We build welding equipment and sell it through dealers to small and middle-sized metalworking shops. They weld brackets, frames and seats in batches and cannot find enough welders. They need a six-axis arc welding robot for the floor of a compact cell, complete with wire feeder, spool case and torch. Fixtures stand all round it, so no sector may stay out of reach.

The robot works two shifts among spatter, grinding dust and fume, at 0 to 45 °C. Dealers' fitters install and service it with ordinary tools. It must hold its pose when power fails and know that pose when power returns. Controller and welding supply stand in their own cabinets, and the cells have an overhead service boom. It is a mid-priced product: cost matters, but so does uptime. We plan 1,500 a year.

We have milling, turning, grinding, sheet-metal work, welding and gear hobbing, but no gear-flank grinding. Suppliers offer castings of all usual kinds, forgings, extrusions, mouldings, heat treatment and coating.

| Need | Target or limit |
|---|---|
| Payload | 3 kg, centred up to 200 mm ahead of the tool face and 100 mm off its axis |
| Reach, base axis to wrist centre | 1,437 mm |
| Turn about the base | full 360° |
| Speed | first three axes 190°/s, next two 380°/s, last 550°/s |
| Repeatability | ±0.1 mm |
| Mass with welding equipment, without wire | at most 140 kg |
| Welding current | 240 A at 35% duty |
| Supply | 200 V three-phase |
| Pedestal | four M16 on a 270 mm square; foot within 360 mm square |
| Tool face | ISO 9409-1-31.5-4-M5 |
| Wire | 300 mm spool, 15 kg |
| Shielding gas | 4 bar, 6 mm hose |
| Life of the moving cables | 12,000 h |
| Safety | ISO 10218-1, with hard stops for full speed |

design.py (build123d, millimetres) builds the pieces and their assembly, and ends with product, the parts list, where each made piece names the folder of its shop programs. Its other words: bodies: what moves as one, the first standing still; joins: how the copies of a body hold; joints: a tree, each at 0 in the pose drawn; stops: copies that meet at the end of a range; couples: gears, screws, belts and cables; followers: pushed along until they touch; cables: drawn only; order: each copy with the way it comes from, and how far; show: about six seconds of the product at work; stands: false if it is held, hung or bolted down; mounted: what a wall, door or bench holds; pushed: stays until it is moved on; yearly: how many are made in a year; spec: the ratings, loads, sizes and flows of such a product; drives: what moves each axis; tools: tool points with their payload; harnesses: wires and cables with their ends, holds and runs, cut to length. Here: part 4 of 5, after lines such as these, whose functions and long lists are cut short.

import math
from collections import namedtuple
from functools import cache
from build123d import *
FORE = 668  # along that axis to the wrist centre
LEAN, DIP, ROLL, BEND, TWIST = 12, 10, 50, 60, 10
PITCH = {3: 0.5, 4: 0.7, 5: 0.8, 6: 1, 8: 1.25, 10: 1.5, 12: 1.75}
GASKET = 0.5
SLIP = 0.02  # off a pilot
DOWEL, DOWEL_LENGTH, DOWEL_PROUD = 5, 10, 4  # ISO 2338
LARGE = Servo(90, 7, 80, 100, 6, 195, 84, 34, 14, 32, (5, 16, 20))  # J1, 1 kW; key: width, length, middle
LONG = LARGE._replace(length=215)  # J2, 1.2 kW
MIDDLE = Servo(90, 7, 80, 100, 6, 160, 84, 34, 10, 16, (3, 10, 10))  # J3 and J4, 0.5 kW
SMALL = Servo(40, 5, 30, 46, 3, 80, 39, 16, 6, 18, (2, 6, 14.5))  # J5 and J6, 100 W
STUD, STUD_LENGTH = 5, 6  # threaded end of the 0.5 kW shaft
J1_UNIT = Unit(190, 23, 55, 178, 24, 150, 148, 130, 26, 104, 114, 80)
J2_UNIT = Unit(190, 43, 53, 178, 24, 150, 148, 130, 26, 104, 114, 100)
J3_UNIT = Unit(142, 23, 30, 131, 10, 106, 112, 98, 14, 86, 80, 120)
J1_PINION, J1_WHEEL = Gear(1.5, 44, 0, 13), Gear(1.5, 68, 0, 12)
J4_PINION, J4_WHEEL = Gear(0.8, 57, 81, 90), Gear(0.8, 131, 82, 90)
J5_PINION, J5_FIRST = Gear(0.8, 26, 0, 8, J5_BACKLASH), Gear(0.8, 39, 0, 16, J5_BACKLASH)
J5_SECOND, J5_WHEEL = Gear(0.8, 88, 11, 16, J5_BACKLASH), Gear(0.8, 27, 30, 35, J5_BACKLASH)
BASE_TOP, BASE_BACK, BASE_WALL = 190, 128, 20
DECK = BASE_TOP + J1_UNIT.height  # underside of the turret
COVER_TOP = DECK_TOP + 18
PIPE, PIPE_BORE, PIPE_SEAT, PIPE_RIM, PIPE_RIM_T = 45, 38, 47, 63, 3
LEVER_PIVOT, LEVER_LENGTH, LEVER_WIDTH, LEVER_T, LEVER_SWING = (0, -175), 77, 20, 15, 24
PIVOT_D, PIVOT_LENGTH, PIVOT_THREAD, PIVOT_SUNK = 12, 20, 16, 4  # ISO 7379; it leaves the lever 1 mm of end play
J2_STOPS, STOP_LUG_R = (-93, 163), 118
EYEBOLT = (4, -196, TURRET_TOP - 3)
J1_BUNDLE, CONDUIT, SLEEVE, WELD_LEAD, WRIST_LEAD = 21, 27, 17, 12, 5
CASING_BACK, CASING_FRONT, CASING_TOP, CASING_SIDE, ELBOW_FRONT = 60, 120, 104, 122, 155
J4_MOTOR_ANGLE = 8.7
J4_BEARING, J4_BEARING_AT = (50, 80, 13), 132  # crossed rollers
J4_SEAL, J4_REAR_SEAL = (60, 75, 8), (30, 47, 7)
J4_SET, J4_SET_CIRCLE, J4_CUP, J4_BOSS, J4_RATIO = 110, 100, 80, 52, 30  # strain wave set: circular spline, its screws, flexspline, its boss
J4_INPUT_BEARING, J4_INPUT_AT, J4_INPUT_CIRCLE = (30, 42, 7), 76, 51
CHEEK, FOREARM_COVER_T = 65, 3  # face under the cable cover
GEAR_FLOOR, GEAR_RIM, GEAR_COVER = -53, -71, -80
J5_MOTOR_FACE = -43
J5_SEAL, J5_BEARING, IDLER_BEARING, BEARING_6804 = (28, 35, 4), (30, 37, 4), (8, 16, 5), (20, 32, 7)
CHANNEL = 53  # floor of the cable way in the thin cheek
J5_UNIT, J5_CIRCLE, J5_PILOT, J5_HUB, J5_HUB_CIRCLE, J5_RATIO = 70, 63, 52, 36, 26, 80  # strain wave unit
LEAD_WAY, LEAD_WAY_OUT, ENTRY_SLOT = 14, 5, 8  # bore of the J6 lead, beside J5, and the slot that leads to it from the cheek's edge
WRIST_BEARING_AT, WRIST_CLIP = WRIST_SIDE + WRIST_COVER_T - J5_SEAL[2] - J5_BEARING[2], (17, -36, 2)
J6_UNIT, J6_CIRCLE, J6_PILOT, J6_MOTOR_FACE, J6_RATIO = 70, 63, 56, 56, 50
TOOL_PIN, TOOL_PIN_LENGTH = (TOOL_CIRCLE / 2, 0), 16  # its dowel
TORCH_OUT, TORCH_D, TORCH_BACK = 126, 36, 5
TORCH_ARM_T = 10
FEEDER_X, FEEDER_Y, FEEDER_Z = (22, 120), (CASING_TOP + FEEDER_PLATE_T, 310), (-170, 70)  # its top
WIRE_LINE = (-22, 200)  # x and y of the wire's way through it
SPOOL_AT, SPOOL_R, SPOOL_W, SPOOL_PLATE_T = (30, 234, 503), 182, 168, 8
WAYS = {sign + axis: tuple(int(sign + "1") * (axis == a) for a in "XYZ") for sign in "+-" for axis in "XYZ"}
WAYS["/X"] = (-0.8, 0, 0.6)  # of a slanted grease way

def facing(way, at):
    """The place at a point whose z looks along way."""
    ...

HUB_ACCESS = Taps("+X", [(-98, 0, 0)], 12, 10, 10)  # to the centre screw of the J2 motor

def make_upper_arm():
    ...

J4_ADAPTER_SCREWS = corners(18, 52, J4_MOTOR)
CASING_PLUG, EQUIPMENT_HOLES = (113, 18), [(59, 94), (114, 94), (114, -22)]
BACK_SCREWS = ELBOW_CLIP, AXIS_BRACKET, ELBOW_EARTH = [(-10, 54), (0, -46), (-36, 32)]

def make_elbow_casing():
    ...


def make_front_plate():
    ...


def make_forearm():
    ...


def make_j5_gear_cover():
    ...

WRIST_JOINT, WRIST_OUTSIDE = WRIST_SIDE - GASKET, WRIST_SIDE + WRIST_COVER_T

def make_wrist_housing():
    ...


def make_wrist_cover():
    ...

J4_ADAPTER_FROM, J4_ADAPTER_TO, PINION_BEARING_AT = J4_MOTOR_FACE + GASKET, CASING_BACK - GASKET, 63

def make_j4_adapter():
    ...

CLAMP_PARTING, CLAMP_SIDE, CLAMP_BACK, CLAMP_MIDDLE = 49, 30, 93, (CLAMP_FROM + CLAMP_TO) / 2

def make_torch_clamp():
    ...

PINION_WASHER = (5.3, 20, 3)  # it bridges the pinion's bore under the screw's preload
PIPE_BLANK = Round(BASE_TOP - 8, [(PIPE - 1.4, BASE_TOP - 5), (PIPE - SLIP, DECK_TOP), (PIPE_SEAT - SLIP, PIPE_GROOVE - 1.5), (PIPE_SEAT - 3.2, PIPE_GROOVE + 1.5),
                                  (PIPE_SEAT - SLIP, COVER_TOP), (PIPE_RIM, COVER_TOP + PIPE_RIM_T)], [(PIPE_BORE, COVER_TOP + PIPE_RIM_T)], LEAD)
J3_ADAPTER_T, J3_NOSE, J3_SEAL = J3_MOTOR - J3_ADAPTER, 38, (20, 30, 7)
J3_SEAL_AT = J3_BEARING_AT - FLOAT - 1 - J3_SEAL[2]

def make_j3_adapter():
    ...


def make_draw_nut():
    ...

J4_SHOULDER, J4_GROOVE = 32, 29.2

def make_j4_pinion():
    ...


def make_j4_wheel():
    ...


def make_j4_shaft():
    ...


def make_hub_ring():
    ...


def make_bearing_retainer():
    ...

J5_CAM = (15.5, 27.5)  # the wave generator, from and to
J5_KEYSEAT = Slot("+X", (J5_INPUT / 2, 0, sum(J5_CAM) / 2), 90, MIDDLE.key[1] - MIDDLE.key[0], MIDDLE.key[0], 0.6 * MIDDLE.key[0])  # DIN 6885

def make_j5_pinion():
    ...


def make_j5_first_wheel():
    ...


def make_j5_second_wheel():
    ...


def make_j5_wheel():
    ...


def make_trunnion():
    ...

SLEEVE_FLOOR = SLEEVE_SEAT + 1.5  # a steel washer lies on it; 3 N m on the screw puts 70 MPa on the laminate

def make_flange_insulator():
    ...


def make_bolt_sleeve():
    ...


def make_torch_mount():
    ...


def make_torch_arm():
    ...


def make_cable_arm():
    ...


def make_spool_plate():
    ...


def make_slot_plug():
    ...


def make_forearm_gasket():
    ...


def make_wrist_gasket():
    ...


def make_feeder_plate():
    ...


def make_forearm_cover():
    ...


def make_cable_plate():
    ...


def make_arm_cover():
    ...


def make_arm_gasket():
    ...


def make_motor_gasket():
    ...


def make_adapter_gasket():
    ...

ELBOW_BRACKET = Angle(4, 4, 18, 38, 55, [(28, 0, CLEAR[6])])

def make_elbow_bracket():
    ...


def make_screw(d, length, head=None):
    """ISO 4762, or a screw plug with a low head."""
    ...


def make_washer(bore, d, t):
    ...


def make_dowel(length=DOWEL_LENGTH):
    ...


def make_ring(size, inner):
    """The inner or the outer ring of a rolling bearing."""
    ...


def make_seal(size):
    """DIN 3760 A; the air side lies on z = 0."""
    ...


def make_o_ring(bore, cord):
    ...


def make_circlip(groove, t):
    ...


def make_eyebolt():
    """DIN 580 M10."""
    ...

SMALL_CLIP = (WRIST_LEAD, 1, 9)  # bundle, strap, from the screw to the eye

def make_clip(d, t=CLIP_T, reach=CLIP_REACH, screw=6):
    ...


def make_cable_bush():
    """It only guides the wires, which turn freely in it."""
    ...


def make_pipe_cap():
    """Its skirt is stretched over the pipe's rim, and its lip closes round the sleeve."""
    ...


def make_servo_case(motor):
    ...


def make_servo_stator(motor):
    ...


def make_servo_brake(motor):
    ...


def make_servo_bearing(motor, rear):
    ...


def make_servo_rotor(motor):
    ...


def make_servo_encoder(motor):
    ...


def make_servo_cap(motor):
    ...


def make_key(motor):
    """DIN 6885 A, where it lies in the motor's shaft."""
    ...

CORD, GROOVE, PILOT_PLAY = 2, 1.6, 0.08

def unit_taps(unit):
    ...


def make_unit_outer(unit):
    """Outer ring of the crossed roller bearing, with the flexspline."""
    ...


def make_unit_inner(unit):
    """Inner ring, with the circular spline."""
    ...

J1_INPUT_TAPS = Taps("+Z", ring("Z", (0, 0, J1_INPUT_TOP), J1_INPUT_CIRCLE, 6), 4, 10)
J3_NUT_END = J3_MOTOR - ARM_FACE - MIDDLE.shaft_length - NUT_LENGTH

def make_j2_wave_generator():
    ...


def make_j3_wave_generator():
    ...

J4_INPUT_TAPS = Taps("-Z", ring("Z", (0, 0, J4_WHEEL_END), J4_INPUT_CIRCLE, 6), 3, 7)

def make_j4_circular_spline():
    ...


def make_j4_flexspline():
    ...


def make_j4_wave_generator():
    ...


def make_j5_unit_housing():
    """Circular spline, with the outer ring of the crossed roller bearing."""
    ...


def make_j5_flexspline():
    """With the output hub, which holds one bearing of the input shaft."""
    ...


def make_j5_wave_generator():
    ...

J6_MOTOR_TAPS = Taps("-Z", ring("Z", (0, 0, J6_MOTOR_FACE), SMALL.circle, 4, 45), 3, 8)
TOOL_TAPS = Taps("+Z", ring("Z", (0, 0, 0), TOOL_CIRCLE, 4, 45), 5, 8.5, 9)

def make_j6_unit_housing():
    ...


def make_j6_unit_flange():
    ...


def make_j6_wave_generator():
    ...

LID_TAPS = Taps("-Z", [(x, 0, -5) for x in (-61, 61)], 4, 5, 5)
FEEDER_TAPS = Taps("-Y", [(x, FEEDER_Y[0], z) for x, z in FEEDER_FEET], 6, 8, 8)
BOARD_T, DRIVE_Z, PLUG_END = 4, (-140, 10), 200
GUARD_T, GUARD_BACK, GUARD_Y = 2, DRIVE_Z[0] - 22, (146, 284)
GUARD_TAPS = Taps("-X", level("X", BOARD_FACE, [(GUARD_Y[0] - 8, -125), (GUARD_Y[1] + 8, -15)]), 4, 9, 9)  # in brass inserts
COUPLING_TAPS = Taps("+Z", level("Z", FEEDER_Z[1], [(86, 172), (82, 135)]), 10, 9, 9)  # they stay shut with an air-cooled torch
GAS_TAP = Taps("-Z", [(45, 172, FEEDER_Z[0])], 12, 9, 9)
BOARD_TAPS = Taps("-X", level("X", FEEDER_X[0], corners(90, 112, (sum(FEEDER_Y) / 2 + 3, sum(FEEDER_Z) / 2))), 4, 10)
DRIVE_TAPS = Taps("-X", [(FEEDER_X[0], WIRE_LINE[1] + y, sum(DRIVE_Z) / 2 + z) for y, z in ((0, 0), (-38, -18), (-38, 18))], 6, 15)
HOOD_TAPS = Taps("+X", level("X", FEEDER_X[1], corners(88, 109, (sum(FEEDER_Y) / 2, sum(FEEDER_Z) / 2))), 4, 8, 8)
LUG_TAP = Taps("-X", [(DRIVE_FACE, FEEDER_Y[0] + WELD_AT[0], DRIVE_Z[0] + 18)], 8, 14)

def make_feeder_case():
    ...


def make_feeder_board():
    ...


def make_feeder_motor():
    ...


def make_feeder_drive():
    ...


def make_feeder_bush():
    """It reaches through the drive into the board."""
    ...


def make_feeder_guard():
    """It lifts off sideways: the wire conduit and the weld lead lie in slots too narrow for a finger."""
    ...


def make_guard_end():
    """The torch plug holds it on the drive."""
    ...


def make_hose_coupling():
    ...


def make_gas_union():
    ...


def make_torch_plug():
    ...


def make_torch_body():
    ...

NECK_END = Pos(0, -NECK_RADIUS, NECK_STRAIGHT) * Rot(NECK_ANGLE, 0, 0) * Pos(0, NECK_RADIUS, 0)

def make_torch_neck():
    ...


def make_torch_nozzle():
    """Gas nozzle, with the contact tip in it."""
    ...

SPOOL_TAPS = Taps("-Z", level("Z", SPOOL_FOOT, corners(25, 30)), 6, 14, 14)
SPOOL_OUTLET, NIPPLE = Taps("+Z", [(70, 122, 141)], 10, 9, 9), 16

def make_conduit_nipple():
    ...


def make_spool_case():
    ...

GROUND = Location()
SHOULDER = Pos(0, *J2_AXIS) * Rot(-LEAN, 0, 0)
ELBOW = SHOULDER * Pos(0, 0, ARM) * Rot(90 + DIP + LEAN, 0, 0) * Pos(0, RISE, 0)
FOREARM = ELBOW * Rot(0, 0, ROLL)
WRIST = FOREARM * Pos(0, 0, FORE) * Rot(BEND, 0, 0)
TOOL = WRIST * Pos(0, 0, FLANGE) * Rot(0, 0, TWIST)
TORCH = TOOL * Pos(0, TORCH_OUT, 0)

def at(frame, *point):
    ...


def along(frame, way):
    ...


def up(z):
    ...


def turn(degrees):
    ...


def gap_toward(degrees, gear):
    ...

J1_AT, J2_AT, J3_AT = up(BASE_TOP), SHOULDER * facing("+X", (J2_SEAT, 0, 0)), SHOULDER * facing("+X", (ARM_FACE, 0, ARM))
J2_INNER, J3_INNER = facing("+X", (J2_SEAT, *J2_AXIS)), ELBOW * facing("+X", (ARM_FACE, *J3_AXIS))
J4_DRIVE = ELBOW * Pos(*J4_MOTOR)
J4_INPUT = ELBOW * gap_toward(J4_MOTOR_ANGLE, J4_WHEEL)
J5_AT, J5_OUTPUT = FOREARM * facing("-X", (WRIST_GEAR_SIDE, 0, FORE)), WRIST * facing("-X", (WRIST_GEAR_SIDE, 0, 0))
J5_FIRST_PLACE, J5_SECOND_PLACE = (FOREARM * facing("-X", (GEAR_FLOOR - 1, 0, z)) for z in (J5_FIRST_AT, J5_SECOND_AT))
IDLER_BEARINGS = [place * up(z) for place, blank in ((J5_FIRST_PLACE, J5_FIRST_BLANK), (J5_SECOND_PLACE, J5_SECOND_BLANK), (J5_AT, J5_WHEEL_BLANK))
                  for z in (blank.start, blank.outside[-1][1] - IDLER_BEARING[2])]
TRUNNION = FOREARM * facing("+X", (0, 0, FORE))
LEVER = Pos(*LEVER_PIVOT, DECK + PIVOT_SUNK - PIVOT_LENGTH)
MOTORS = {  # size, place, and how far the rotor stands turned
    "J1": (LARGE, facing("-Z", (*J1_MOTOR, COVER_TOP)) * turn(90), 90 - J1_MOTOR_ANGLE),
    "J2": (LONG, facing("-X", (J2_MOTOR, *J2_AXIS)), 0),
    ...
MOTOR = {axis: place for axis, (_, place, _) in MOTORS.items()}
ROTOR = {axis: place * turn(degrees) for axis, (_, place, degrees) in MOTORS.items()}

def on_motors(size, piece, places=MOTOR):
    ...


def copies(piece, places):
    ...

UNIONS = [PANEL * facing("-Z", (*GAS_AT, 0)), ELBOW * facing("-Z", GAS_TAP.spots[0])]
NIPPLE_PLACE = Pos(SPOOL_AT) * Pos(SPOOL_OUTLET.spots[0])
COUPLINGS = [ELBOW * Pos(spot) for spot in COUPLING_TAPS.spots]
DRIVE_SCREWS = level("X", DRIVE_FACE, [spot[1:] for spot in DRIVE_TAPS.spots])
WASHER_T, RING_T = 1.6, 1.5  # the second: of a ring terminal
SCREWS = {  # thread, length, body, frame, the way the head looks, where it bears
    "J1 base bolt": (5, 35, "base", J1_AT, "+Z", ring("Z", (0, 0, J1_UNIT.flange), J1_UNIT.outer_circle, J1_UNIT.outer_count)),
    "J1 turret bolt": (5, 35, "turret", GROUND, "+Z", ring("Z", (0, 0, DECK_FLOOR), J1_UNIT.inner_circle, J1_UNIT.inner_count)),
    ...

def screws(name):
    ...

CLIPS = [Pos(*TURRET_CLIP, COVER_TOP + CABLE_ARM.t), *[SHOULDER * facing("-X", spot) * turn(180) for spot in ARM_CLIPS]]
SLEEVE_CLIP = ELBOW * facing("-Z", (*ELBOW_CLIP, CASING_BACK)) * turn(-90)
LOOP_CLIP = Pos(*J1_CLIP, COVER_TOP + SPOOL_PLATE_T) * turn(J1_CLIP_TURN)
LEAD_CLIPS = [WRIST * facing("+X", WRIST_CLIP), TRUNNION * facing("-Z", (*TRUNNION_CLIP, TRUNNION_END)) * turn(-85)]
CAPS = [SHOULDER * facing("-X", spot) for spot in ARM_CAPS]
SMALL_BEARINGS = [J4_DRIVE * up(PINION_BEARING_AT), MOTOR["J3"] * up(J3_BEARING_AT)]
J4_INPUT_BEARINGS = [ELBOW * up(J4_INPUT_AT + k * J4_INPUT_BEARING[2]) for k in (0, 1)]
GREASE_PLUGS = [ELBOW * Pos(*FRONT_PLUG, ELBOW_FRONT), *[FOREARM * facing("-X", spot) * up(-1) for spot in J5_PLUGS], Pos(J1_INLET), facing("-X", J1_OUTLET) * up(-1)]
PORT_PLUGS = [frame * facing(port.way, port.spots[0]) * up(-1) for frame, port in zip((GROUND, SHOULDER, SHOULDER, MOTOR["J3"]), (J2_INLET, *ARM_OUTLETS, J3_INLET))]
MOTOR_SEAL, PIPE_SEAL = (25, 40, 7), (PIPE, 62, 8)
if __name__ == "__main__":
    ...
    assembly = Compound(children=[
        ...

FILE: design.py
        facing("-Z", (0, 0, PIPE_BLANK.start)) * make_cable_bush(),  # Cable bush-2
        up(COVER_TOP) * make_pipe_cap(),  # Pipe cap-1
        up(COVER_TOP) * make_cable_arm(),  # Cable arm-1
        *copies(make_seal(MOTOR_SEAL), [MOTOR["J1"] * up(6), MOTOR["J2"] * up(12.5)]),  # Motor oil seal
        Pos(EYEBOLT) * turn(25) * make_eyebolt(),  # Eyebolt-1
        J2_AT * make_unit_outer(J2_UNIT),  # J2 flexspline ring-1
        J2_INNER * make_unit_inner(J2_UNIT),  # J2 circular spline-1
        J2_INNER * make_j2_wave_generator(),  # J2 wave generator-1
        SHOULDER * make_upper_arm(),  # Upper arm-1
        SHOULDER * facing("-X", HUB_ACCESS.spots[0]) * up(HUB_ACCESS.depth) * make_screw(HUB_ACCESS.d, HUB_ACCESS.depth, 0),  # Hub plug-1
        *copies(make_arm_gasket(), CAPS),  # Arm gasket
        *copies(make_arm_cover(), [place * up(GASKET) for place in CAPS]),  # Arm cover
        *copies(make_clip(CONDUIT), CLIPS),  # Conduit clip
        SLEEVE_CLIP * make_clip(SLEEVE),  # Sleeve clip-1
        LOOP_CLIP * make_clip(J1_BUNDLE),  # J1 clip-1
        J3_AT * make_unit_outer(J3_UNIT),  # J3 flexspline ring-1
        J3_INNER * make_unit_inner(J3_UNIT),  # J3 circular spline-1

        J3_INNER * make_j3_wave_generator(),  # J3 wave generator-1
        J3_INNER * up(J3_NUT_END - 9) * make_washer(4.5, 8, 1),  # Sealing washer-1
        *copies(make_o_ring(158, CORD), [J1_AT * up(GROOVE / 2), J2_AT * up(GROOVE / 2)]),  # O ring 158
        up(DECK - GROOVE / 2) * make_o_ring(140, CORD),  # O ring 140-1
        J3_AT * up(GROOVE / 2) * make_o_ring(112, CORD),  # O ring 112-1
        J3_INNER * up(J3_UNIT.height - GROOVE / 2) * make_o_ring(86, CORD),  # O ring 86-1
        MOTOR["J3"] * up(20) * make_o_ring(75, 3),  # O ring 75-1
        ELBOW * make_elbow_casing(),  # Elbow casing-1
        MOTOR["J3"] * make_j3_adapter(),  # J3 adapter-1
        MOTOR["J3"] * up(J3_SEAL_AT) * make_seal(J3_SEAL),  # J3 oil seal-1
        *on_motors(MIDDLE, make_draw_nut(), {axis: place * up(MIDDLE.shaft_length) for axis, place in ROTOR.items()}),  # Draw nut
        J4_DRIVE * make_j4_adapter(),  # J4 adapter-1
        *on_motors(MIDDLE, make_motor_gasket()),  # Motor gasket
        J4_DRIVE * up(J4_ADAPTER_TO) * make_adapter_gasket(),  # Adapter gasket-1
        *copies(make_washer(6.4, 12, WASHER_T), [ELBOW * Pos(*spot, J4_ADAPTER_FROM - WASHER_T) for spot in J4_ADAPTER_SCREWS]),  # Adapter washer
        J4_DRIVE * turn(180 + J4_MOTOR_ANGLE) * make_j4_pinion(),  # J4 pinion-1
        J4_DRIVE * up(PINION_BEARING_AT - 1.2) * make_circlip(19, 1.2),  # Circlip-1
        *copies(make_ring(BEARING_6804, True), SMALL_BEARINGS),  # Bearing 6804 inner
        *copies(make_ring(BEARING_6804, False), SMALL_BEARINGS),  # Bearing 6804 outer
        ELBOW * facing("-Z", (*AXIS_BRACKET, CASING_BACK)) * turn(90) * Pos(-ELBOW_BRACKET.holes[0][0], 0) * make_elbow_bracket(),  # Elbow bracket-1
        ELBOW * make_front_plate(),  # Front plate-1
        ELBOW * make_bearing_retainer(),  # Bearing retainer-1
        ELBOW * up(J4_BEARING_AT) * make_ring(J4_BEARING, True),  # J4 bearing inner-1
        ELBOW * up(J4_BEARING_AT) * make_ring(J4_BEARING, False),  # J4 bearing outer-1
        ELBOW * facing("-Z", (0, 0, ELBOW_FRONT)) * make_seal(J4_SEAL),  # J4 seal-1
        ELBOW * up(CASING_BACK) * make_seal(J4_REAR_SEAL),  # J4 rear seal-1
        ELBOW * Pos(*CASING_PLUG, CASING_FRONT) * make_screw(8, 8, 3),  # Casing plug-1
        *copies(make_screw(6, 6, 3), GREASE_PLUGS),  # Grease plug
        *copies(make_screw(6, 6, 0), PORT_PLUGS),  # Port plug
        J4_INPUT * make_j4_wheel(),  # J4 wheel-1
        J4_INPUT * make_j4_wave_generator(),  # J4 wave generator-1
        ELBOW * make_j4_circular_spline(),  # J4 circular spline-1
        FOREARM * make_j4_flexspline(),  # J4 flexspline-1
        FOREARM * make_hub_ring(),  # Hub ring-1
        *copies(make_ring(J4_INPUT_BEARING, True), J4_INPUT_BEARINGS),  # J4 input bearing inner
        *copies(make_ring(J4_INPUT_BEARING, False), J4_INPUT_BEARINGS),  # J4 input bearing outer
        FOREARM * up(J4_INPUT_AT - 1.5) * make_circlip(J4_GROOVE, 1.5),  # J4 circlip-1
        FOREARM * make_j4_shaft(),  # J4 shaft-1
        FOREARM * make_forearm(),  # Forearm-1
        FOREARM * facing("+X", (CHEEK, 0, 0)) * make_forearm_gasket(),  # Forearm gasket-1
        FOREARM * facing("+X", (CHEEK + GASKET, 0, 0)) * make_forearm_cover(),  # Forearm cover-1
        FOREARM * facing("+X", (CHANNEL, 0, 0)) * make_cable_plate(),  # Cable plate-1
        FOREARM * make_j5_gear_cover(),  # J5 gear cover-1
        ROTOR["J5"] * up(J5_MOTOR_FACE - GEAR_FLOOR + 1) * make_j5_pinion(),  # J5 pinion-1
        J5_FIRST_PLACE * gap_toward(90, J5_FIRST) * make_j5_first_wheel(),  # J5 first wheel-1
        J5_SECOND_PLACE * gap_toward(90, J5_SECOND) * make_j5_second_wheel(),  # J5 second wheel-1
        *copies(make_ring(IDLER_BEARING, True), IDLER_BEARINGS),  # Bearing 688 inner
        *copies(make_ring(IDLER_BEARING, False), IDLER_BEARINGS),  # Bearing 688 outer
        J5_AT * turn(90) * make_j5_wheel(),  # J5 wheel-1
        J5_AT * turn(90) * make_j5_wave_generator(),  # J5 wave generator-1
        J5_AT * make_j5_unit_housing(),  # J5 circular spline-1
        J5_OUTPUT * make_j5_flexspline(),  # J5 flexspline-1
        WRIST * facing("-X", (WRIST_OUTSIDE, 0, 0)) * make_seal(J5_SEAL),  # J5 seal-1
        WRIST * make_wrist_housing(),  # Wrist housing-1
        WRIST * make_wrist_cover(),  # Wrist cover-1
        WRIST * facing("+X", (WRIST_JOINT, 0, 0)) * make_wrist_gasket(),  # Wrist gasket-1
        *copies(make_clip(*SMALL_CLIP, 3), LEAD_CLIPS),  # Wrist clip
        TRUNNION * make_trunnion(),  # Trunnion-1
        TRUNNION * up(WRIST_BEARING_AT) * make_ring(J5_BEARING, True),  # J5 bearing inner-1
        TRUNNION * up(WRIST_BEARING_AT) * make_ring(J5_BEARING, False),  # J5 bearing outer-1
        FOREARM * facing("-Z", (0, 0, FORE + ENTRY_SLOT / 2)) * turn(-90) * make_slot_plug(),  # Slot plug-1
        WRIST * make_j6_unit_housing(),  # J6 circular spline-1
        TOOL * make_j6_unit_flange(),  # Tool flange-1
        ROTOR["J6"] * make_j6_wave_generator(),  # J6 wave generator-1
        *on_motors(LARGE, make_servo_case(LARGE)),  # Large motor case
        *on_motors(LARGE, make_servo_stator(LARGE)),  # Large motor stator
        *on_motors(LARGE, make_servo_brake(LARGE)),  # Large motor brake
        *on_motors(LARGE, make_servo_bearing(LARGE, False)),  # Large motor front bearing
        *on_motors(LARGE, make_servo_bearing(LARGE, True)),  # Large motor rear bearing
        *on_motors(LARGE, make_servo_encoder(LARGE)),  # Large motor encoder
        *on_motors(LARGE, make_servo_cap(LARGE)),  # Large motor cap
        *on_motors(LARGE, make_servo_rotor(LARGE), ROTOR),  # Large motor rotor
        *on_motors(LONG, make_servo_case(LONG)),  # Long motor case
        *on_motors(LONG, make_servo_stator(LONG)),  # Long motor stator
        *on_motors(LONG, make_servo_brake(LONG)),  # Long motor brake
        *on_motors(LONG, make_servo_bearing(LONG, False)),  # Long motor front bearing
        *on_motors(LONG, make_servo_bearing(LONG, True)),  # Long motor rear bearing
        *on_motors(LONG, make_servo_encoder(LONG)),  # Long motor encoder
        *on_motors(LONG, make_servo_cap(LONG)),  # Long motor cap
        *on_motors(LONG, make_servo_rotor(LONG), ROTOR),  # Long motor rotor
        *copies(make_key(LARGE), [ROTOR["J1"], ROTOR["J2"]]),  # Large key
        *on_motors(MIDDLE, make_servo_case(MIDDLE)),  # Middle motor case
        *on_motors(MIDDLE, make_servo_stator(MIDDLE)),  # Middle motor stator
        *on_motors(MIDDLE, make_servo_brake(MIDDLE)),  # Middle motor brake
        *on_motors(MIDDLE, make_servo_bearing(MIDDLE, False)),  # Middle motor front bearing
        *on_motors(MIDDLE, make_servo_bearing(MIDDLE, True)),  # Middle motor rear bearing
        *on_motors(MIDDLE, make_servo_encoder(MIDDLE)),  # Middle motor encoder
        *on_motors(MIDDLE, make_servo_cap(MIDDLE)),  # Middle motor cap
        *on_motors(MIDDLE, make_servo_rotor(MIDDLE), ROTOR),  # Middle motor rotor
        *copies(make_key(MIDDLE), [ROTOR["J3"], ROTOR["J4"], J5_AT * turn(90) * up(J5_KEYSEAT.at[2] - MIDDLE.key[2])]),  # Middle key
        *on_motors(SMALL, make_servo_case(SMALL)),  # Small motor case
        *on_motors(SMALL, make_servo_stator(SMALL)),  # Small motor stator
        *on_motors(SMALL, make_servo_brake(SMALL)),  # Small motor brake
        *on_motors(SMALL, make_servo_bearing(SMALL, False)),  # Small motor front bearing
        *on_motors(SMALL, make_servo_bearing(SMALL, True)),  # Small motor rear bearing
        *on_motors(SMALL, make_servo_encoder(SMALL)),  # Small motor encoder
        *on_motors(SMALL, make_servo_cap(SMALL)),  # Small motor cap
        *on_motors(SMALL, make_servo_rotor(SMALL), ROTOR),  # Small motor rotor
        *on_motors(SMALL, make_key(SMALL), ROTOR),  # Small key
        TOOL * make_flange_insulator(),  # Flange insulator-1
        *copies(make_bolt_sleeve(), [TOOL * Pos(spot) for spot in TOOL_TAPS.spots]),  # Bolt sleeve
        *copies(make_washer(5.3, 9, 1), [TOOL * up(SLEEVE_FLOOR) * Pos(spot) for spot in TOOL_TAPS.spots]),  # Flange washer
        TOOL * Pos(*TOOL_PIN, -5) * make_dowel(TOOL_PIN_LENGTH),  # Flange dowel-1
        TOOL * make_torch_mount(),  # Torch mount-1
        TOOL * facing("+X", (-TORCH_ARM_T / 2, 0, 0)) * make_torch_arm(),  # Torch arm-1
        TOOL * make_torch_clamp(),  # Torch clamp-1
        TORCH * facing("+X", ((TORCH_D - SLIP) / 2 + 10, 0, CLAMP_MIDDLE)) * make_screw(8, 10, 0),  # Torch set screw-1
        TORCH * make_torch_body(),  # Torch body-1
        TORCH * make_torch_neck(),  # Torch neck-1
        TORCH * NECK_END * make_torch_nozzle(),  # Torch nozzle-1
        ELBOW * Pos(0, FEEDER_Y[0], 0) * Rot(90, 0, 0) * make_feeder_plate(),  # Feeder plate-1
        ELBOW * make_feeder_case(),  # Feeder case-1
        ELBOW * make_feeder_board(),  # Feeder insulating wall-1
        ELBOW * make_feeder_motor(),  # Feeder motor-1
        ELBOW * make_feeder_drive(),  # Feeder roll drive-1
        *copies(make_feeder_bush(), [ELBOW * facing("-X", spot) for spot in DRIVE_SCREWS]),  # Feeder insulating bush
        ELBOW * make_feeder_guard(),  # Feeder guard-1
        ELBOW * up(DRIVE_Z[1]) * make_guard_end(),  # Feeder guard end-1
        *copies(make_hose_coupling(), COUPLINGS),  # Hose coupling
        *copies(make_gas_union(), UNIONS),  # Gas union
        ELBOW * Pos(*WIRE_LINE, DRIVE_Z[1] + GUARD_T) * make_torch_plug(),  # Torch plug-1
        up(COVER_TOP) * make_spool_plate(),  # Spool plate-1
        Pos(SPOOL_AT) * make_spool_case(),  # Spool case-1
        NIPPLE_PLACE * make_conduit_nipple(),  # Conduit nipple-1
        *screws("J1 base bolt"),  # J1 base bolt
        *screws("J1 turret bolt"),  # J1 turret bolt
        *screws("J1 wheel screw"),  # J1 wheel screw
        *screws("J1 pinion screw"),  # J1 pinion screw
        *screws("J1 cover screw"),  # J1 cover screw
        *screws("Cable pipe screw"),  # Cable pipe screw
        *screws("J1 motor screw"),  # J1 motor screw
        *screws("J2 arm bolt"),  # J2 arm bolt
        *screws("J2 turret bolt"),  # J2 turret bolt
        *screws("J2 motor screw"),  # J2 motor screw
        *screws("J2 centre screw"),  # J2 centre screw
        *screws("Arm cover screw"),  # Arm cover screw
        *screws("J3 arm bolt"),  # J3 arm bolt
        *screws("J3 casing bolt"),  # J3 casing bolt
        *screws("J3 adapter screw"),  # J3 adapter screw
        *screws("J3 motor screw"),  # J3 motor screw
        *screws("J3 centre screw"),  # J3 centre screw
        *screws("Wrist unit bolt"),  # Wrist unit bolt
        *screws("Retainer screw"),  # Retainer screw
        *screws("J4 hub screw"),  # J4 hub screw
        *screws("J4 spline screw"),  # J4 spline screw
        *screws("J4 wheel screw"),  # J4 wheel screw
        *screws("J4 adapter screw"),  # J4 adapter screw
        *screws("J4 motor screw"),  # J4 motor screw
        *screws("J4 centre screw"),  # J4 centre screw
        *screws("J5 motor screw"),  # J5 motor screw
        *screws("J5 unit screw"),  # J5 unit screw
        *screws("J5 hub screw"),  # J5 hub screw
        *screws("Trunnion screw"),  # Trunnion screw
        *screws("Trunnion clip screw"),  # Trunnion clip screw
        *screws("Wrist clip screw"),  # Wrist clip screw
        *screws("J5 cover screw"),  # J5 cover screw
        *screws("Forearm cover screw"),  # Forearm cover screw
        *screws("Cable plate screw"),  # Cable plate screw
        *screws("Wrist cover screw"),  # Wrist cover screw
        *screws("J6 motor screw"),  # J6 motor screw
        *screws("J6 unit screw"),  # J6 unit screw
        *screws("Flange screw"),  # Flange screw
        *screws("Torch arm screw"),  # Torch arm screw
        *screws("Tongue screw"),  # Tongue screw
        *screws("Torch lock screw"),  # Torch lock screw
        *screws("Connector plate screw"),  # Connector plate screw
        *screws("Socket screw"),  # Socket screw
        *screws("Battery lid screw"),  # Battery lid screw
        *screws("Earth stud"),  # Earth stud
        *screws("Base earth screw"),  # Base earth screw
        *screws("Turret earth screw"),  # Turret earth screw
        *screws("Arm earth screw"),  # Arm earth screw
        *screws("Elbow earth screw"),  # Elbow earth screw
        *screws("Base bracket screw"),  # Base bracket screw
        *screws("Cable arm screw"),  # Cable arm screw
        *screws("Turret clip screw"),  # Turret clip screw
        *screws("Inlet bracket screw"),  # Inlet bracket screw
        *screws("Inlet screw"),  # Inlet screw
        *screws("Arm clip screw"),  # Arm clip screw
        *screws("Elbow clip screw"),  # Elbow clip screw
        *screws("Elbow bracket screw"),  # Elbow bracket screw
        *screws("Feeder plate screw"),  # Feeder plate screw
        *screws("Feeder screw"),  # Feeder screw
        *screws("Feeder wall screw"),  # Feeder wall screw
        *screws("Feeder hood screw"),  # Feeder hood screw
        *screws("Roll drive screw"),  # Roll drive screw
        *screws("Feeder guard screw"),  # Feeder guard screw
        *screws("Feeder lug screw"),  # Feeder lug screw
        *screws("J1 clip screw"),  # J1 clip screw
        *screws("Stop post screw"),  # Stop post screw
        *screws("Stop yoke screw"),  # Stop yoke screw
        *screws("J2 post screw"),  # J2 post screw
        *screws("Spool plate screw"),  # Spool plate screw
        *screws("Spool case screw"),  # Spool case screw
    ])


# =====================================================================================================================
# Pieces, bodies, drives and the order of assembly
# =====================================================================================================================
YELLOW, A356, GEAR_STEEL, BAR, SHEET = "#f2c200 paint", "aluminium A356", "case-hardening steel 16MnCr5", "aluminium 6061-T6", "mild steel S235"
MADE = [
    ("cast iron", "dark grey paint", ["Base"]),
    (A356, YELLOW, ["Turret", "J1 gear cover", "Upper arm", "Elbow casing", "Front plate", "Forearm", "J5 gear cover", "Wrist housing", "Wrist cover"]),
    (A356, "aluminium", ["J4 adapter", "Torch clamp"]),
    ("alloy steel 42CrMo4", "grey steel", ["J1 pinion", "J1 wheel", "J4 pinion", "J4 wheel"]),
    (GEAR_STEEL, "grey steel", ["J4 shaft", "J5 pinion", "J5 first wheel", "J5 second wheel", "J5 wheel"]),
    ("steel C45", "blackened steel", ["Cable pipe", "Draw nut", "Bearing retainer", "Hub ring", "Trunnion"]),
    (BAR, YELLOW, ["J3 adapter"]),
    (BAR, "aluminium", ["Seal carrier", "Torch mount", "Torch arm"]),
    ("phenolic laminate", "grey plastic", ["Flange insulator", "Bolt sleeve"]),
    (SHEET, "black paint", ["Connector plate", "Spool plate", "Feeder plate"]),
    (SHEET, "zinc steel", ["Cable plate", "Base bracket", "Elbow bracket", "Inlet bracket", "Stop post", "Stop lever", "Stop yoke"]),
    (SHEET, YELLOW, ["Cable arm"]),
    ("aluminium 5052-H32", YELLOW, ["Forearm cover", "Arm cover"]),
    ("rubber NBR", "black rubber", ["Arm gasket", "Forearm gasket", "Slot plug"]),
    ("card", "grey plastic", ["Motor gasket", "Adapter gasket", "Wrist gasket"]),  # hard oil-proof jointing, which keeps the screws' preload
]


def bought(name, material, finish, grams, *threads):
    return {"bought": name, "material": material, "finish": finish, "grams": grams, **({"threads": sum(threads, [])} if threads else {})}


def tapped(taps):
    return [{"male": False, "d": taps.d, "pitch": PITCH[taps.d], "from": list(spot), "to": list(Vector(spot) - Vector(WAYS[taps.way]) * taps.depth)} for spot in taps.spots]


def thread(d, pitch, start, end, male=True, about=(0, 0)):
    return [{"male": male, "d": d, "pitch": pitch, "from": [*about, start], "to": [*about, end]}]


SERVO_PARTS = {"case": ("aluminium", "black paint", 0.22), "stator": ("electrical steel", "copper", 0.36), "brake": ("steel", "grey steel", 0.19),
               "front bearing": ("bearing steel", "ground steel", 0.005), "rear bearing": ("bearing steel", "ground steel", 0.005),
               "encoder": ("FR4", "green plastic", 0.02), "cap": ("PBT", "#c8101e plastic", 0.02), "rotor": ("steel", "bright steel", 0.18)}


def servo(size, name, grams, *shaft):
    return {f"{size} motor {part}": bought(f"AC servo motor 200 V {name}, with shaft seal, 24 V spring brake and absolute encoder", material, finish, share * grams, *(shaft if part == "rotor" else ()))
            for part, (material, finish, share) in SERVO_PARTS.items()}


def reducer(axis, unit, name, grams, *threads):
    name = f"strain wave reducer with crossed roller bearing, {name}"
    return {f"{axis} flexspline ring": bought(name, "alloy steel", "blackened steel", grams[0]), f"{axis} circular spline": bought(name, "alloy steel", "blackened steel", grams[1], tapped(unit_taps(unit))),
            f"{axis} wave generator": bought(name, "bearing steel", "bright steel", grams[2], *threads)}


def seal(size, grams):
    return bought("rotary shaft seal {} x {} x {}, type A, nbr".format(*size), "rubber", "black rubber", grams)


J6_NAME = "strain wave reducer with crossed roller bearing and output seal, size 14, 50 to 1, 5.4 N m"
J5_NAME = "strain wave reducer with crossed roller bearing and output seal, size 20, 80 to 1, 24 N m, 51 N m peak"
J4_NAME = "strain wave reducer set, hollow cup, size 32, 30 to 1, 54 N m, 100 N m peak"
FEEDER_NAME, TORCH_NAME = "four-roll wire feeder 24 V 60 W with gas valve", "MIG robot torch 350 A, air-cooled, bent neck"
SOCKET_NAME, BATTERY_NAME = "heavy-duty bulkhead connector, size 16B, 72 poles and a leading earth contact, 250 V 10 A", "battery box for 4 C cells with brass inserts, Micro-Fit 2x6 header and resettable fuse 0.5 A"
PIECES = {
    **{name: {"folder": name.lower().replace(" ", "_"), "material": material, "finish": finish} for material, finish, names in MADE for name in names},
    **{name: {"bought": f"ISO4762 M{size[0]}x{size[1]}", "finish": "blackened steel"} for name, size in SCREWS.items()},
    **servo("Large", "1 kW, 4 N m at standstill, 5000 rpm", 5600, thread(5, 0.8, LARGE.shaft_length, LARGE.shaft_length - 12, False)),
    **servo("Long", "1.2 kW, 4.8 N m at standstill, 4000 rpm", 6400, thread(5, 0.8, LONG.shaft_length, LONG.shaft_length - 12, False)),
    **servo("Middle", "0.5 kW, 1.2 N m at standstill, 5000 rpm", 3800, thread(STUD, 0.8, MIDDLE.shaft_length, MIDDLE.shaft_length + STUD_LENGTH)),
    **servo("Small", "100 W, 0.32 N m, 6000 rpm", 480),
    **reducer("J1", J1_UNIT, "hollow, size 45, 80 to 1, 407 N m", (3400, 2700, 2200), tapped(J1_INPUT_TAPS)),
    **reducer("J2", J2_UNIT, "size 45, 100 to 1, 459 N m", (3900, 2600, 1500)),
    **reducer("J3", J3_UNIT, "size 32, 120 to 1, 178 N m", (1250, 1000, 600)),
    "J4 circular spline": bought(J4_NAME, "alloy steel", "grey steel", 380),
    "J4 flexspline": bought(J4_NAME, "alloy steel", "bright steel", 140),
    "J4 wave generator": bought(J4_NAME, "bearing steel", "bright steel", 260, tapped(J4_INPUT_TAPS)),
    "J5 circular spline": bought(J5_NAME, "alloy steel", "blackened steel", 350),
    "J5 flexspline": bought(J5_NAME, "alloy steel", "bright steel", 130),
    "J5 wave generator": bought(J5_NAME, "bearing steel", "bright steel", 150),
    "J6 circular spline": bought(J6_NAME, "alloy steel", "black paint", 370, tapped(J6_MOTOR_TAPS)),
    "Tool flange": bought(J6_NAME, "alloy steel", "blackened steel", 100, tapped(TOOL_TAPS)),
    "J6 wave generator": bought(J6_NAME, "bearing steel", "bright steel", 50),
    **{f"Bearing {size} {side}": {"bought": f"BEARING {size}"} for size in (6804, 688) for side in ("inner", "outer")},
    **{f"J4 bearing {side}": bought("crossed roller bearing RB5013, 50 x 80 x 13", "bearing steel", "ground steel", grams) for side, grams in (("inner", 110), ("outer", 160))},
    **{f"J4 input bearing {side}": bought("thin section bearing 30 x 42 x 7, radial, 2.9 kN", "bearing steel", "ground steel", grams) for side, grams in (("inner", 11), ("outer", 15))},
    **{f"J5 bearing {side}": bought("thin section bearing 6706, 30 x 37 x 4, radial, 1.1 kN", "bearing steel", "ground steel", grams) for side, grams in (("inner", 3), ("outer", 5))},
    "Pipe seal": seal(PIPE_SEAL, 25), "Motor oil seal": seal(MOTOR_SEAL, 12), "J3 oil seal": seal(J3_SEAL, 7),
    "J4 seal": seal(J4_SEAL, 28), "J4 rear seal": seal(J4_REAR_SEAL, 16), "J5 seal": seal(J5_SEAL, 3),
    **{f"O ring {bore}": {"bought": f"ORING {bore}x{cord}", "material": "rubber NBR"} for bore, cord in ((158, 2), (140, 2), (112, 2), (86, 2), (69, 2), (44, 2), (75, 3))},
    "Large key": bought("shaft key 5 x 5 x 16, round ends", "steel C45", "bright steel", 3),
    "Middle key": bought("shaft key 3 x 3 x 10, round ends", "steel C45", "bright steel", 0.7),
    "Small key": bought("shaft key 2 x 2 x 6, round ends", "steel C45", "bright steel", 0.2),
    "Dowel": {"bought": f"ISO2338 {DOWEL}x{DOWEL_LENGTH}"},
    "Flange dowel": bought(f"insulating dowel pin {DOWEL} x {TOOL_PIN_LENGTH}, zirconia", "ceramic", "white plastic", 1.9),
    "Flange washer": bought("washer 5.3 x 9 x 1, ISO 7092", "steel", "zinc steel", 0.3),
    "Pivot screw": bought("shoulder screw 12 x 20, M10, ISO 7379, 12.9", "alloy steel", "blackened steel", 42, thread(10, 1.5, 0, -PIVOT_THREAD)),
    "Port plug": {"bought": "ISO4026 M6x6", "finish": "blackened steel"},
    "Hub plug": {"bought": "ISO4026 M12x10", "finish": "blackened steel"},
    "Circlip": {**bought("shaft circlip DIN 471 20 x 1.2, groove 19 x 1.3", "spring steel", "blackened steel", 1.3), "flexible": True},
    "J4 circlip": {**bought("shaft circlip without lugs SW 30 x 1.5, groove 29.2 x 1.6", "spring steel", "blackened steel", 2.6), "flexible": True},
    "Pinion washer": bought("thick washer {} x {} x {}, hardened, 40 to 45 HRC".format(*PINION_WASHER), "steel C45", "blackened steel", 6.9),
    "Sealing washer": bought("sealing washer 4.5 x 8 x 1, copper", "copper", "copper", 0.3),
    "Adapter washer": {"bought": "ISO7089 M6"}, "Earth washer": {"bought": "ISO7089 M8"},
    "Torch set screw": {"bought": "ISO4026 M8x10", "finish": "blackened steel"},
    "Casing plug": bought("screw plug M8, hexagon socket", "steel", "blackened steel", 6, thread(8, 1.25, 0, -8)),
    "Grease plug": bought("screw plug M6, hexagon socket", "steel", "blackened steel", 3, thread(6, 1, 0, -6)),
    "Eyebolt": bought("eye bolt DIN580 M10, 230 kg, steel C15E, zinc-plated", "steel", "zinc steel", 90, thread(10, 1.5, 0, -17)),
    **{f"{name} clip": bought(f"P-clip {d} mm, nylon, M{screw}", "PA6", "white plastic", grams)
       for name, d, screw, grams in (("Conduit", CONDUIT, 6, 6), ("J1", J1_BUNDLE, 6, 5), ("Sleeve", SLEEVE, 6, 4), ("Wrist", WRIST_LEAD, 3, 0.4))},
    "Cable bush": bought("split edge bush for a 38 mm bore, nylon", "PA6", "black plastic", 7),
    "Pipe cap": {**bought(f"cable boot for a {PIPE_RIM} mm rim, flame-retardant silicone", "silicone", "black rubber", 7), "flexible": True},
    "Main socket": bought(SOCKET_NAME, "aluminium", "grey paint", 120), "Main insert": bought(SOCKET_NAME, "PC", "grey plastic", 110),
    "Battery box": bought(BATTERY_NAME, "ABS", "black plastic", 90, tapped(LID_TAPS)), "Battery lid": bought("lid of the battery box", "ABS", "black plastic", 18),
    "Backup cell": bought("alkaline cell C (LR14) 1.5 V", "steel", "dark grey paint", 66),
    "Torch body": bought(TORCH_NAME, "brass", "black plastic", 260), "Torch neck": bought(TORCH_NAME, "brass", "brass", 200), "Torch nozzle": bought(TORCH_NAME, "copper", "copper", 110),
    "Feeder case": bought(FEEDER_NAME, "steel", "#2c2c30 paint", 1900, tapped(FEEDER_TAPS), tapped(BOARD_TAPS), tapped(HOOD_TAPS), tapped(COUPLING_TAPS), tapped(GAS_TAP)),
    "Feeder insulating wall": bought(FEEDER_NAME, "phenolic laminate", "#b89a58 plastic", 300, tapped(GUARD_TAPS)),
    "Feeder insulating bush": bought(FEEDER_NAME, "phenolic laminate", "#b89a58 plastic", 2),
    "Feeder guard": bought(FEEDER_NAME, "PC", "clear", 110), "Feeder guard end": bought(FEEDER_NAME, "PC", "clear", 15),
    "Feeder motor": bought(FEEDER_NAME, "steel", "black paint", 1500, tapped(DRIVE_TAPS)),
    "Feeder roll drive": bought(FEEDER_NAME, "aluminium", "dark grey paint", 1300, tapped(LUG_TAP), thread(33, 2, DRIVE_Z[1], DRIVE_Z[1] - 16, False, WIRE_LINE)),
    "Hose coupling": bought("self-closing quick coupling for 6 mm hose, M10", "brass", "brass", 65, thread(10, 1.5, 0, -8)),
    "Gas union": bought("bulkhead push-in union for 6 mm hose at both ends, M12", "brass", "brass", 24, thread(12, 1.75, 0, -8)),
    "Weld socket": bought("touch-safe single-pole panel inlet 250 A, with clamp for 50 mm2", "PA6", "#8a2a1e plastic", 90),
    "Torch plug": bought("Euro torch connector with cable support", "PA6", "black plastic", 320, thread(33, 2, 0, -14)),
    "Spool case": bought("case for a 300 mm wire spool, with braked hub", "PP", "#2c2c30 plastic", 2300, tapped(SPOOL_TAPS), tapped(SPOOL_OUTLET)),
    "Conduit nipple": bought("outlet nipple for a wire conduit, M10", "brass", "brass", 35, thread(10, 1.5, 0, -8)),
}


def each(name, count=None):
    return [f"{name}-{k + 1}" for k in range(count or len(SCREWS[name][-1]))]


def names(text):
    """Copies from a list of names; one without a number is the first of its piece."""
    return [name if "-" in name else name + "-1" for name in text.split(", ")]


def motor_part(axis, part):
    size, copy = {"J1": ("Large", 1), "J2": ("Long", 1), "J3": ("Middle", 1), "J4": ("Middle", 2), "J5": ("Small", 1), "J6": ("Small", 2)}[axis]
    return f"{size} motor {part}-{copy}"


def motor_parts(axis):
    return [motor_part(axis, part) for part in SERVO_PARTS]


MOTOR_BODY = {"J1": "turret", "J2": "turret", "J3": "elbow", "J4": "elbow", "J5": "forearm", "J6": "wrist"}
MEMBERS = {
    "base": "Base",
    "turret": "Turret, J1 circular spline, J1 gear cover, Cable pipe, Cable bush, Cable bush-2, Cable arm, Conduit clip, Motor oil seal, Motor oil seal-2, Eyebolt, J2 circular spline, "
              "O ring 140, Seal carrier, O ring 69, O ring 44, Dowel, Dowel-2, Spool plate, Spool case, Conduit nipple, J1 clip, Grease plug-4, Grease plug-5, Port plug, "
              "Pivot screw, Stop yoke, Stop post-2, Pipe cap",
    "stop lever": "Stop lever",
    "upper arm": "Upper arm, J2 flexspline ring, J3 flexspline ring, O ring 158-2, O ring 112, Hub plug, Arm gasket, Arm gasket-2, Arm cover, Arm cover-2, Conduit clip-2, Conduit clip-3, "
                 "Port plug-2, Port plug-3",
    "elbow": "Elbow casing, J3 circular spline, Dowel-3, Dowel-4, O ring 86, O ring 75, J3 adapter, J3 oil seal, J4 adapter, Motor gasket, Motor gasket-2, Adapter gasket, Bearing 6804 outer, Front plate, "
             "Bearing 6804 outer-2, Port plug-4, J4 circular spline, "
             "Bearing retainer, J4 bearing outer, J4 seal, J4 rear seal, Casing plug, Grease plug, Sleeve clip, Elbow bracket, Feeder plate, Feeder case, Feeder insulating wall, "
             "Feeder motor, Feeder roll drive, Hose coupling, Hose coupling-2, Gas union-2, Torch plug, Feeder guard, Feeder guard end, Inlet bracket, Weld socket, "
             + ", ".join(each("Adapter washer", 4) + each("Feeder insulating bush", 3)),
    "forearm": "Forearm, J4 flexspline, Hub ring, J4 shaft, J4 bearing inner, J4 input bearing inner, J4 input bearing inner-2, J4 circlip, Forearm gasket, Forearm cover, Cable plate, "
               "J5 gear cover, Grease plug-2, Grease plug-3, Dowel-5, Dowel-6, J5 circular spline, Trunnion, Wrist clip-2, Slot plug, J5 bearing inner, Bearing 688 outer-6, " + ", ".join(each("Bearing 688 outer", 4)),
    "wrist": "Wrist housing, Wrist gasket, Wrist cover, Wrist clip, Dowel-7, Dowel-8, J5 flexspline, J5 seal, Bearing 688 outer-5, J5 bearing outer, J6 circular spline",
    "flange": "Tool flange, Flange insulator, Flange dowel, Torch mount, Torch arm, Torch clamp, Dowel-9, Dowel-10, Dowel-11, Torch set screw, Torch body, Torch neck, Torch nozzle, "
              + ", ".join(each("Bolt sleeve", 4) + each("Flange washer", 4)),
    "J1 input": "J1 wave generator, J1 wheel, Pipe seal",
    "J1 rotor": "Large motor rotor, Large key, J1 pinion, Pinion washer",
    "J2 rotor": "Long motor rotor, Large key-2, J2 wave generator",
    "J3 rotor": "Middle motor rotor, Middle key, Draw nut, J3 wave generator, Sealing washer, Bearing 6804 inner-2",
    "J4 input": "J4 wheel, J4 wave generator, J4 input bearing outer, J4 input bearing outer-2",
    "J4 rotor": "Middle motor rotor-2, Middle key-2, Draw nut-2, J4 pinion, Circlip, Bearing 6804 inner",
    "J5 rotor": "Small motor rotor, Small key, J5 pinion",
    "J5 first shaft": "J5 first wheel, Bearing 688 inner, Bearing 688 inner-2",
    "J5 second shaft": "J5 second wheel, Bearing 688 inner-3, Bearing 688 inner-4",
    "J5 input": "J5 wheel, J5 wave generator, Middle key-3, Bearing 688 inner-5, Bearing 688 inner-6",
    "J6 rotor": "Small motor rotor-2, Small key-2, J6 wave generator",
}
BODIES = {body: names(text) + [copy for name, screw in SCREWS.items() if screw[2] == body for copy in each(name)]
          + [copy for axis, carrier in MOTOR_BODY.items() if carrier == body for copy in motor_parts(axis)[:-1]] for body, text in MEMBERS.items()}

PRESSED = ["Pipe seal, J1 wheel", "Cable bush, Cable pipe", "Cable bush-2, Cable pipe", "Motor oil seal, Seal carrier", "Motor oil seal-2, Turret", "J3 oil seal, J3 adapter",
           "J4 seal, Front plate", "J4 rear seal, Elbow casing", "J5 seal, Wrist cover", "Bearing 6804 inner, J4 pinion", "Bearing 6804 inner-2, J3 wave generator",
           "J4 input bearing outer, J4 wheel", "J4 input bearing outer-2, J4 wheel", "Pipe cap, Cable pipe", "Flange dowel, Torch mount", "Dowel-11, Torch arm",
           *[f"Dowel-{2 * k + j}, {piece}" for k, piece in enumerate(("Turret", "Elbow casing", "Forearm", "Wrist housing", "Torch clamp")) for j in (1, 2)],
           *[f"Bearing 688 inner-{2 * k + j}, {piece}" for k, piece in enumerate(("J5 first wheel", "J5 second wheel", "J5 wheel")) for j in (1, 2)]]
BONDED = ["J5 bearing outer, Wrist cover", "Slot plug, Forearm", "Bearing 688 outer-5, J5 flexspline",
          "J5 pinion, Small motor rotor", "J5 wave generator, J5 wheel", "J6 wave generator, Small motor rotor-2"]  # retaining compound; keys carry the torque


def hinge(name, on, moves, frame, way, travel=None, drawn=0):
    return {"name": name, "type": "hinge", "on": on, "moves": moves, "at": at(frame, 0, 0, 0), "axis": along(frame, way), **({"range": [end - drawn for end in travel]} if travel else {})}

# Travel counts from the zero pose: upper arm upright, forearm level, wrist straight. Each range is that of the bare arm, and the
# controller ends it. J1 and J2 meet their posts 3 degrees further on. J3 goes more than once round, so it has only a seat for a stop.
# Within these ranges the controller bars the poses in which links would meet: the forearm and the shoulder (J3 under -82 or over 241),
# elbow or feeder and the spool case, and the torch and the forearm
JOINTS = [
    hinge("J1", "base", "turret", up(BASE_TOP + 20), "+Z", (-180, 180)),
    hinge("J2", "turret", "upper arm", J2_AT * up(20), "+Z", (-90, 160), -LEAN),
    hinge("J3", "upper arm", "elbow", J3_AT * up(15), "-Z", (-180, 275), -LEAN - DIP),
    hinge("J4", "elbow", "forearm", ELBOW * up(J4_BEARING_AT + 6), "+Z", (-190, 190), ROLL),
    hinge("J5", "forearm", "wrist", WRIST, "+X", (-140, 140), BEND),
    hinge("J6", "wrist", "flange", TOOL * up(-6), "+Z", (-360, 360), TWIST),
    hinge("J1 input", "turret", "J1 input", up(DECK), "+Z"),
    hinge("stop lever", "turret", "stop lever", LEVER * up(LEVER_T / 2), "+Z", (-LEVER_SWING, LEVER_SWING)),
    hinge("J4 input", "elbow", "J4 input", J4_INPUT_BEARINGS[1], "+Z"),
    hinge("J5 input", "forearm", "J5 input", J5_AT * up(J5_CAM[1]), "-Z"),
    hinge("J5 first shaft", "forearm", "J5 first shaft", J5_FIRST_PLACE, "-Z"),
    hinge("J5 second shaft", "forearm", "J5 second shaft", J5_SECOND_PLACE, "-Z"),
    *[hinge(f"{axis} rotor", MOTOR_BODY[axis], f"{axis} rotor", MOTOR[axis], "-Z" if axis in ("J1", "J2", "J5") else "+Z") for axis in MOTORS],
]
STOPS = [*[("stop lever", side * LEVER_SWING, "Stop lever, Stop yoke") for side in (-1, 1)], *[("J2", angle + LEAN, "Upper arm, Stop post-2") for angle in J2_STOPS]]


def geared(follows, drive, pinion, wheel, between):
    return {"follows": follows, "drive": drive, "ratio": -wheel.teeth / pinion.teeth, "between": names(between)}


COUPLES = [
    {"follows": "J1 input", "drive": "J1", "ratio": J1_UNIT.ratio, "between": names("J1 wave generator, J1 circular spline"), "unit": True},
    geared("J1 rotor", "J1 input", J1_PINION, J1_WHEEL, "J1 pinion, J1 wheel"),
    {"follows": "J2 rotor", "drive": "J2", "ratio": -J2_UNIT.ratio, "between": names("J2 wave generator, J2 flexspline ring"), "unit": True},
    {"follows": "J3 rotor", "drive": "J3", "ratio": J3_UNIT.ratio, "between": names("J3 wave generator, J3 circular spline"), "unit": True},
    {"follows": "J4 input", "drive": "J4", "ratio": -J4_RATIO, "between": names("J4 wave generator, J4 flexspline"), "unit": True},
    geared("J4 rotor", "J4 input", J4_PINION, J4_WHEEL, "J4 pinion, J4 wheel"),
    {"follows": "J5 input", "drive": "J5", "ratio": -J5_RATIO, "between": names("J5 wave generator, J5 flexspline"), "unit": True},
    geared("J5 second shaft", "J5 input", J5_SECOND, J5_WHEEL, "J5 second wheel, J5 wheel"),
    geared("J5 first shaft", "J5 second shaft", J5_FIRST, J5_SECOND, "J5 first wheel, J5 second wheel"),
    geared("J5 rotor", "J5 first shaft", J5_PINION, J5_FIRST, "J5 pinion, J5 first wheel"),
    {"follows": "J6 rotor", "drive": "J6", "ratio": -J6_RATIO, "between": names("J6 wave generator, Tool flange"), "unit": True},
]

# Rated and peak N m, degrees a second. The motors give 4 and 8.8 (J1), 4.8 and 10.6 (J2), 1.2 and 3.6, 0.32 and 0.8 N m, through 124, 100, 120, 69, 83 and 50 to 1.
# A strain wave unit passes 80%, a spur stage 98%; J4 and J6 are held to their reducers' ratings.
RATINGS = {"J1": (380, 840, 225), "J2": (380, 840, 215), "J3": (115, 345, 225), "J4": (54, 100, 425), "J5": (20, 50, 425), "J6": (5.4, 18, 625)}


def put(what, frame=None, way="+Z", travel=40):
    step = {"put": [what] if what[0] == "@" else names(what) if isinstance(what, str) else what}
    return {**step, "from": along(frame, way), "travel": travel} if frame else step


def drive(name, deep=2):
    _, length, _, frame, way, _ = SCREWS[name]
    return put(each(name), frame, way, length + deep)


def group(name, *steps):
    return {"group": name, "steps": list(steps)}


def bearing(name, *numbers):
    return [f"{name} {side}-{k}" for k in numbers or (1,) for side in ("inner", "outer")]


ORDER = [
    put("Base"), put("Earth washer", GROUND), drive("Earth stud"),
    put("O ring 158", GROUND), put("J1 flexspline ring, J1 circular spline, J1 wave generator", GROUND), drive("J1 base bolt"), put("O ring 140", GROUND, travel=60),
    put("Stop post", GROUND), drive("Stop post screw"),
    group("turret", put("Turret"), put("Stop lever", GROUND, "-Z"), put("Pivot screw", GROUND, "-Z"), put("Stop yoke", GROUND, "-Z"), drive("Stop yoke screw"),
          put("Stop post-2", GROUND), drive("J2 post screw"), put("Grease plug-5", GROUND, "-X"), put("Port plug", GROUND, "-Y")),
    put("@turret", GROUND, travel=60), drive("J1 turret bolt"), put("J1 wheel", GROUND), drive("J1 wheel screw"), put("Pipe seal", GROUND),
    put("Dowel, Dowel-2", GROUND), {"put": ["J1 gear cover-1"], "path": [[0, 0, 30], [0, 250, 0]]}, drive("J1 cover screw"),
    group("cable pipe", put("Cable pipe"), put("O ring 44", GROUND, "-Z", 130)), put("@cable pipe", GROUND, travel=140), drive("Cable pipe screw"), put("Grease plug-4", GROUND),
    group("seal carrier", put("Seal carrier"), put("Motor oil seal", GROUND), put("O ring 69", GROUND, "-Z")),
    group("J1 motor unit", put(motor_parts("J1")), put("Large key", ROTOR["J1"], "+X"), put("@seal carrier", GROUND, "-Z"),
          put("J1 pinion", GROUND, "-Z"), put("Pinion washer", GROUND, "-Z"), drive("J1 pinion screw")),
    {"put": ["@J1 motor unit"], "path": [[0, 0, 45], [150, 0, 0]]}, drive("J1 motor screw"), put("Eyebolt", GROUND), put("Motor oil seal-2", GROUND, "-X"),
    group("arm", put("Upper arm"), put("O ring 158-2", J2_AT), put("J2 flexspline ring, J2 circular spline, J2 wave generator", J2_AT), drive("J2 arm bolt"),
          put("Port plug-2", SHOULDER, "-Z"), put("Port plug-3", SHOULDER)),
    put("@arm", GROUND, "-X"), drive("J2 turret bolt", 140),
    group("J2 motor unit", put(motor_parts("J2")), put("Large key-2", ROTOR["J2"], "+X")), put("@J2 motor unit", GROUND, "+X", 100), drive("J2 motor screw"),
    drive("J2 centre screw", 120), put("Hub plug", SHOULDER, "-X", 80), put(each("Arm gasket", 2), SHOULDER, "-X"), put(each("Arm cover", 2), SHOULDER, "-X"), drive("Arm cover screw"),
    put("O ring 112", J3_AT), put("J3 flexspline ring, J3 circular spline", J3_AT), drive("J3 arm bolt"), put("O ring 86", J3_AT),
    put("Elbow casing", J3_AT), drive("J3 casing bolt"), put("Dowel-3, Dowel-4", ELBOW),
    group("J3 adapter", put("J3 adapter"), put("J3 oil seal", MOTOR["J3"]), put("O ring 75", MOTOR["J3"]), put("Port plug-4", MOTOR["J3"], "-X")),
    group("J3 input", put("J3 wave generator"), put(bearing("Bearing 6804", 2), J3_AT)),
    group("J3 motor unit", put(motor_parts("J3")), put("Middle key", ROTOR["J3"], "+X"), put("Draw nut", MOTOR["J3"]), put("Motor gasket", MOTOR["J3"]), put("@J3 adapter", MOTOR["J3"]),
          drive("J3 motor screw"), put("@J3 input", MOTOR["J3"]), put("Sealing washer", MOTOR["J3"]), drive("J3 centre screw")),
    put("@J3 motor unit", J3_AT, travel=200), drive("J3 adapter screw"),
    group("J6 drive", put(motor_parts("J6")), put("Small key-2", ROTOR["J6"], "+X"), put("J6 circular spline, Tool flange, J6 wave generator", WRIST), drive("J6 motor screw")),
    group("wrist cover", put("Wrist cover"), put(bearing("J5 bearing"), WRIST, "-X"), put("J5 seal", WRIST, "+X"), put("Trunnion", WRIST, "-X"),
          put("Wrist clip-2", WRIST, "-X"), drive("Trunnion clip screw")),
    group("wrist", put("Wrist housing"), put("Dowel-7, Dowel-8", WRIST, "+X"), put("@J6 drive", WRIST, travel=100), drive("J6 unit screw"), put("Wrist clip", WRIST, "+X"), drive("Wrist clip screw"),
          put("Wrist gasket", WRIST, "+X"), put("@wrist cover", WRIST, "+X"), drive("Wrist cover screw")),
    group("J5 motor unit", put(motor_parts("J5")), put("Small key", ROTOR["J5"], "+X"), put("J5 pinion", MOTOR["J5"])),
    group("J5 first shaft", put("J5 first wheel"), put(bearing("Bearing 688", 1), J5_AT, "-Z"), put(bearing("Bearing 688", 2), J5_AT)),
    group("J5 second shaft", put("J5 second wheel"), put(bearing("Bearing 688", 3), J5_AT, "-Z"), put(bearing("Bearing 688", 4), J5_AT)),
    group("J5 input", put("J5 wheel"), put("Middle key-3", J5_AT, "+Y"), put("J5 wave generator", J5_AT, "-Z"), put(bearing("Bearing 688", 5), J5_AT, "-Z"), put(bearing("Bearing 688", 6), J5_AT)),
    group("J4 input", put("J4 wheel"), *[put(bearing("J4 input bearing", k), ELBOW) for k in (1, 2)], put("J4 wave generator", ELBOW), drive("J4 wheel screw")),
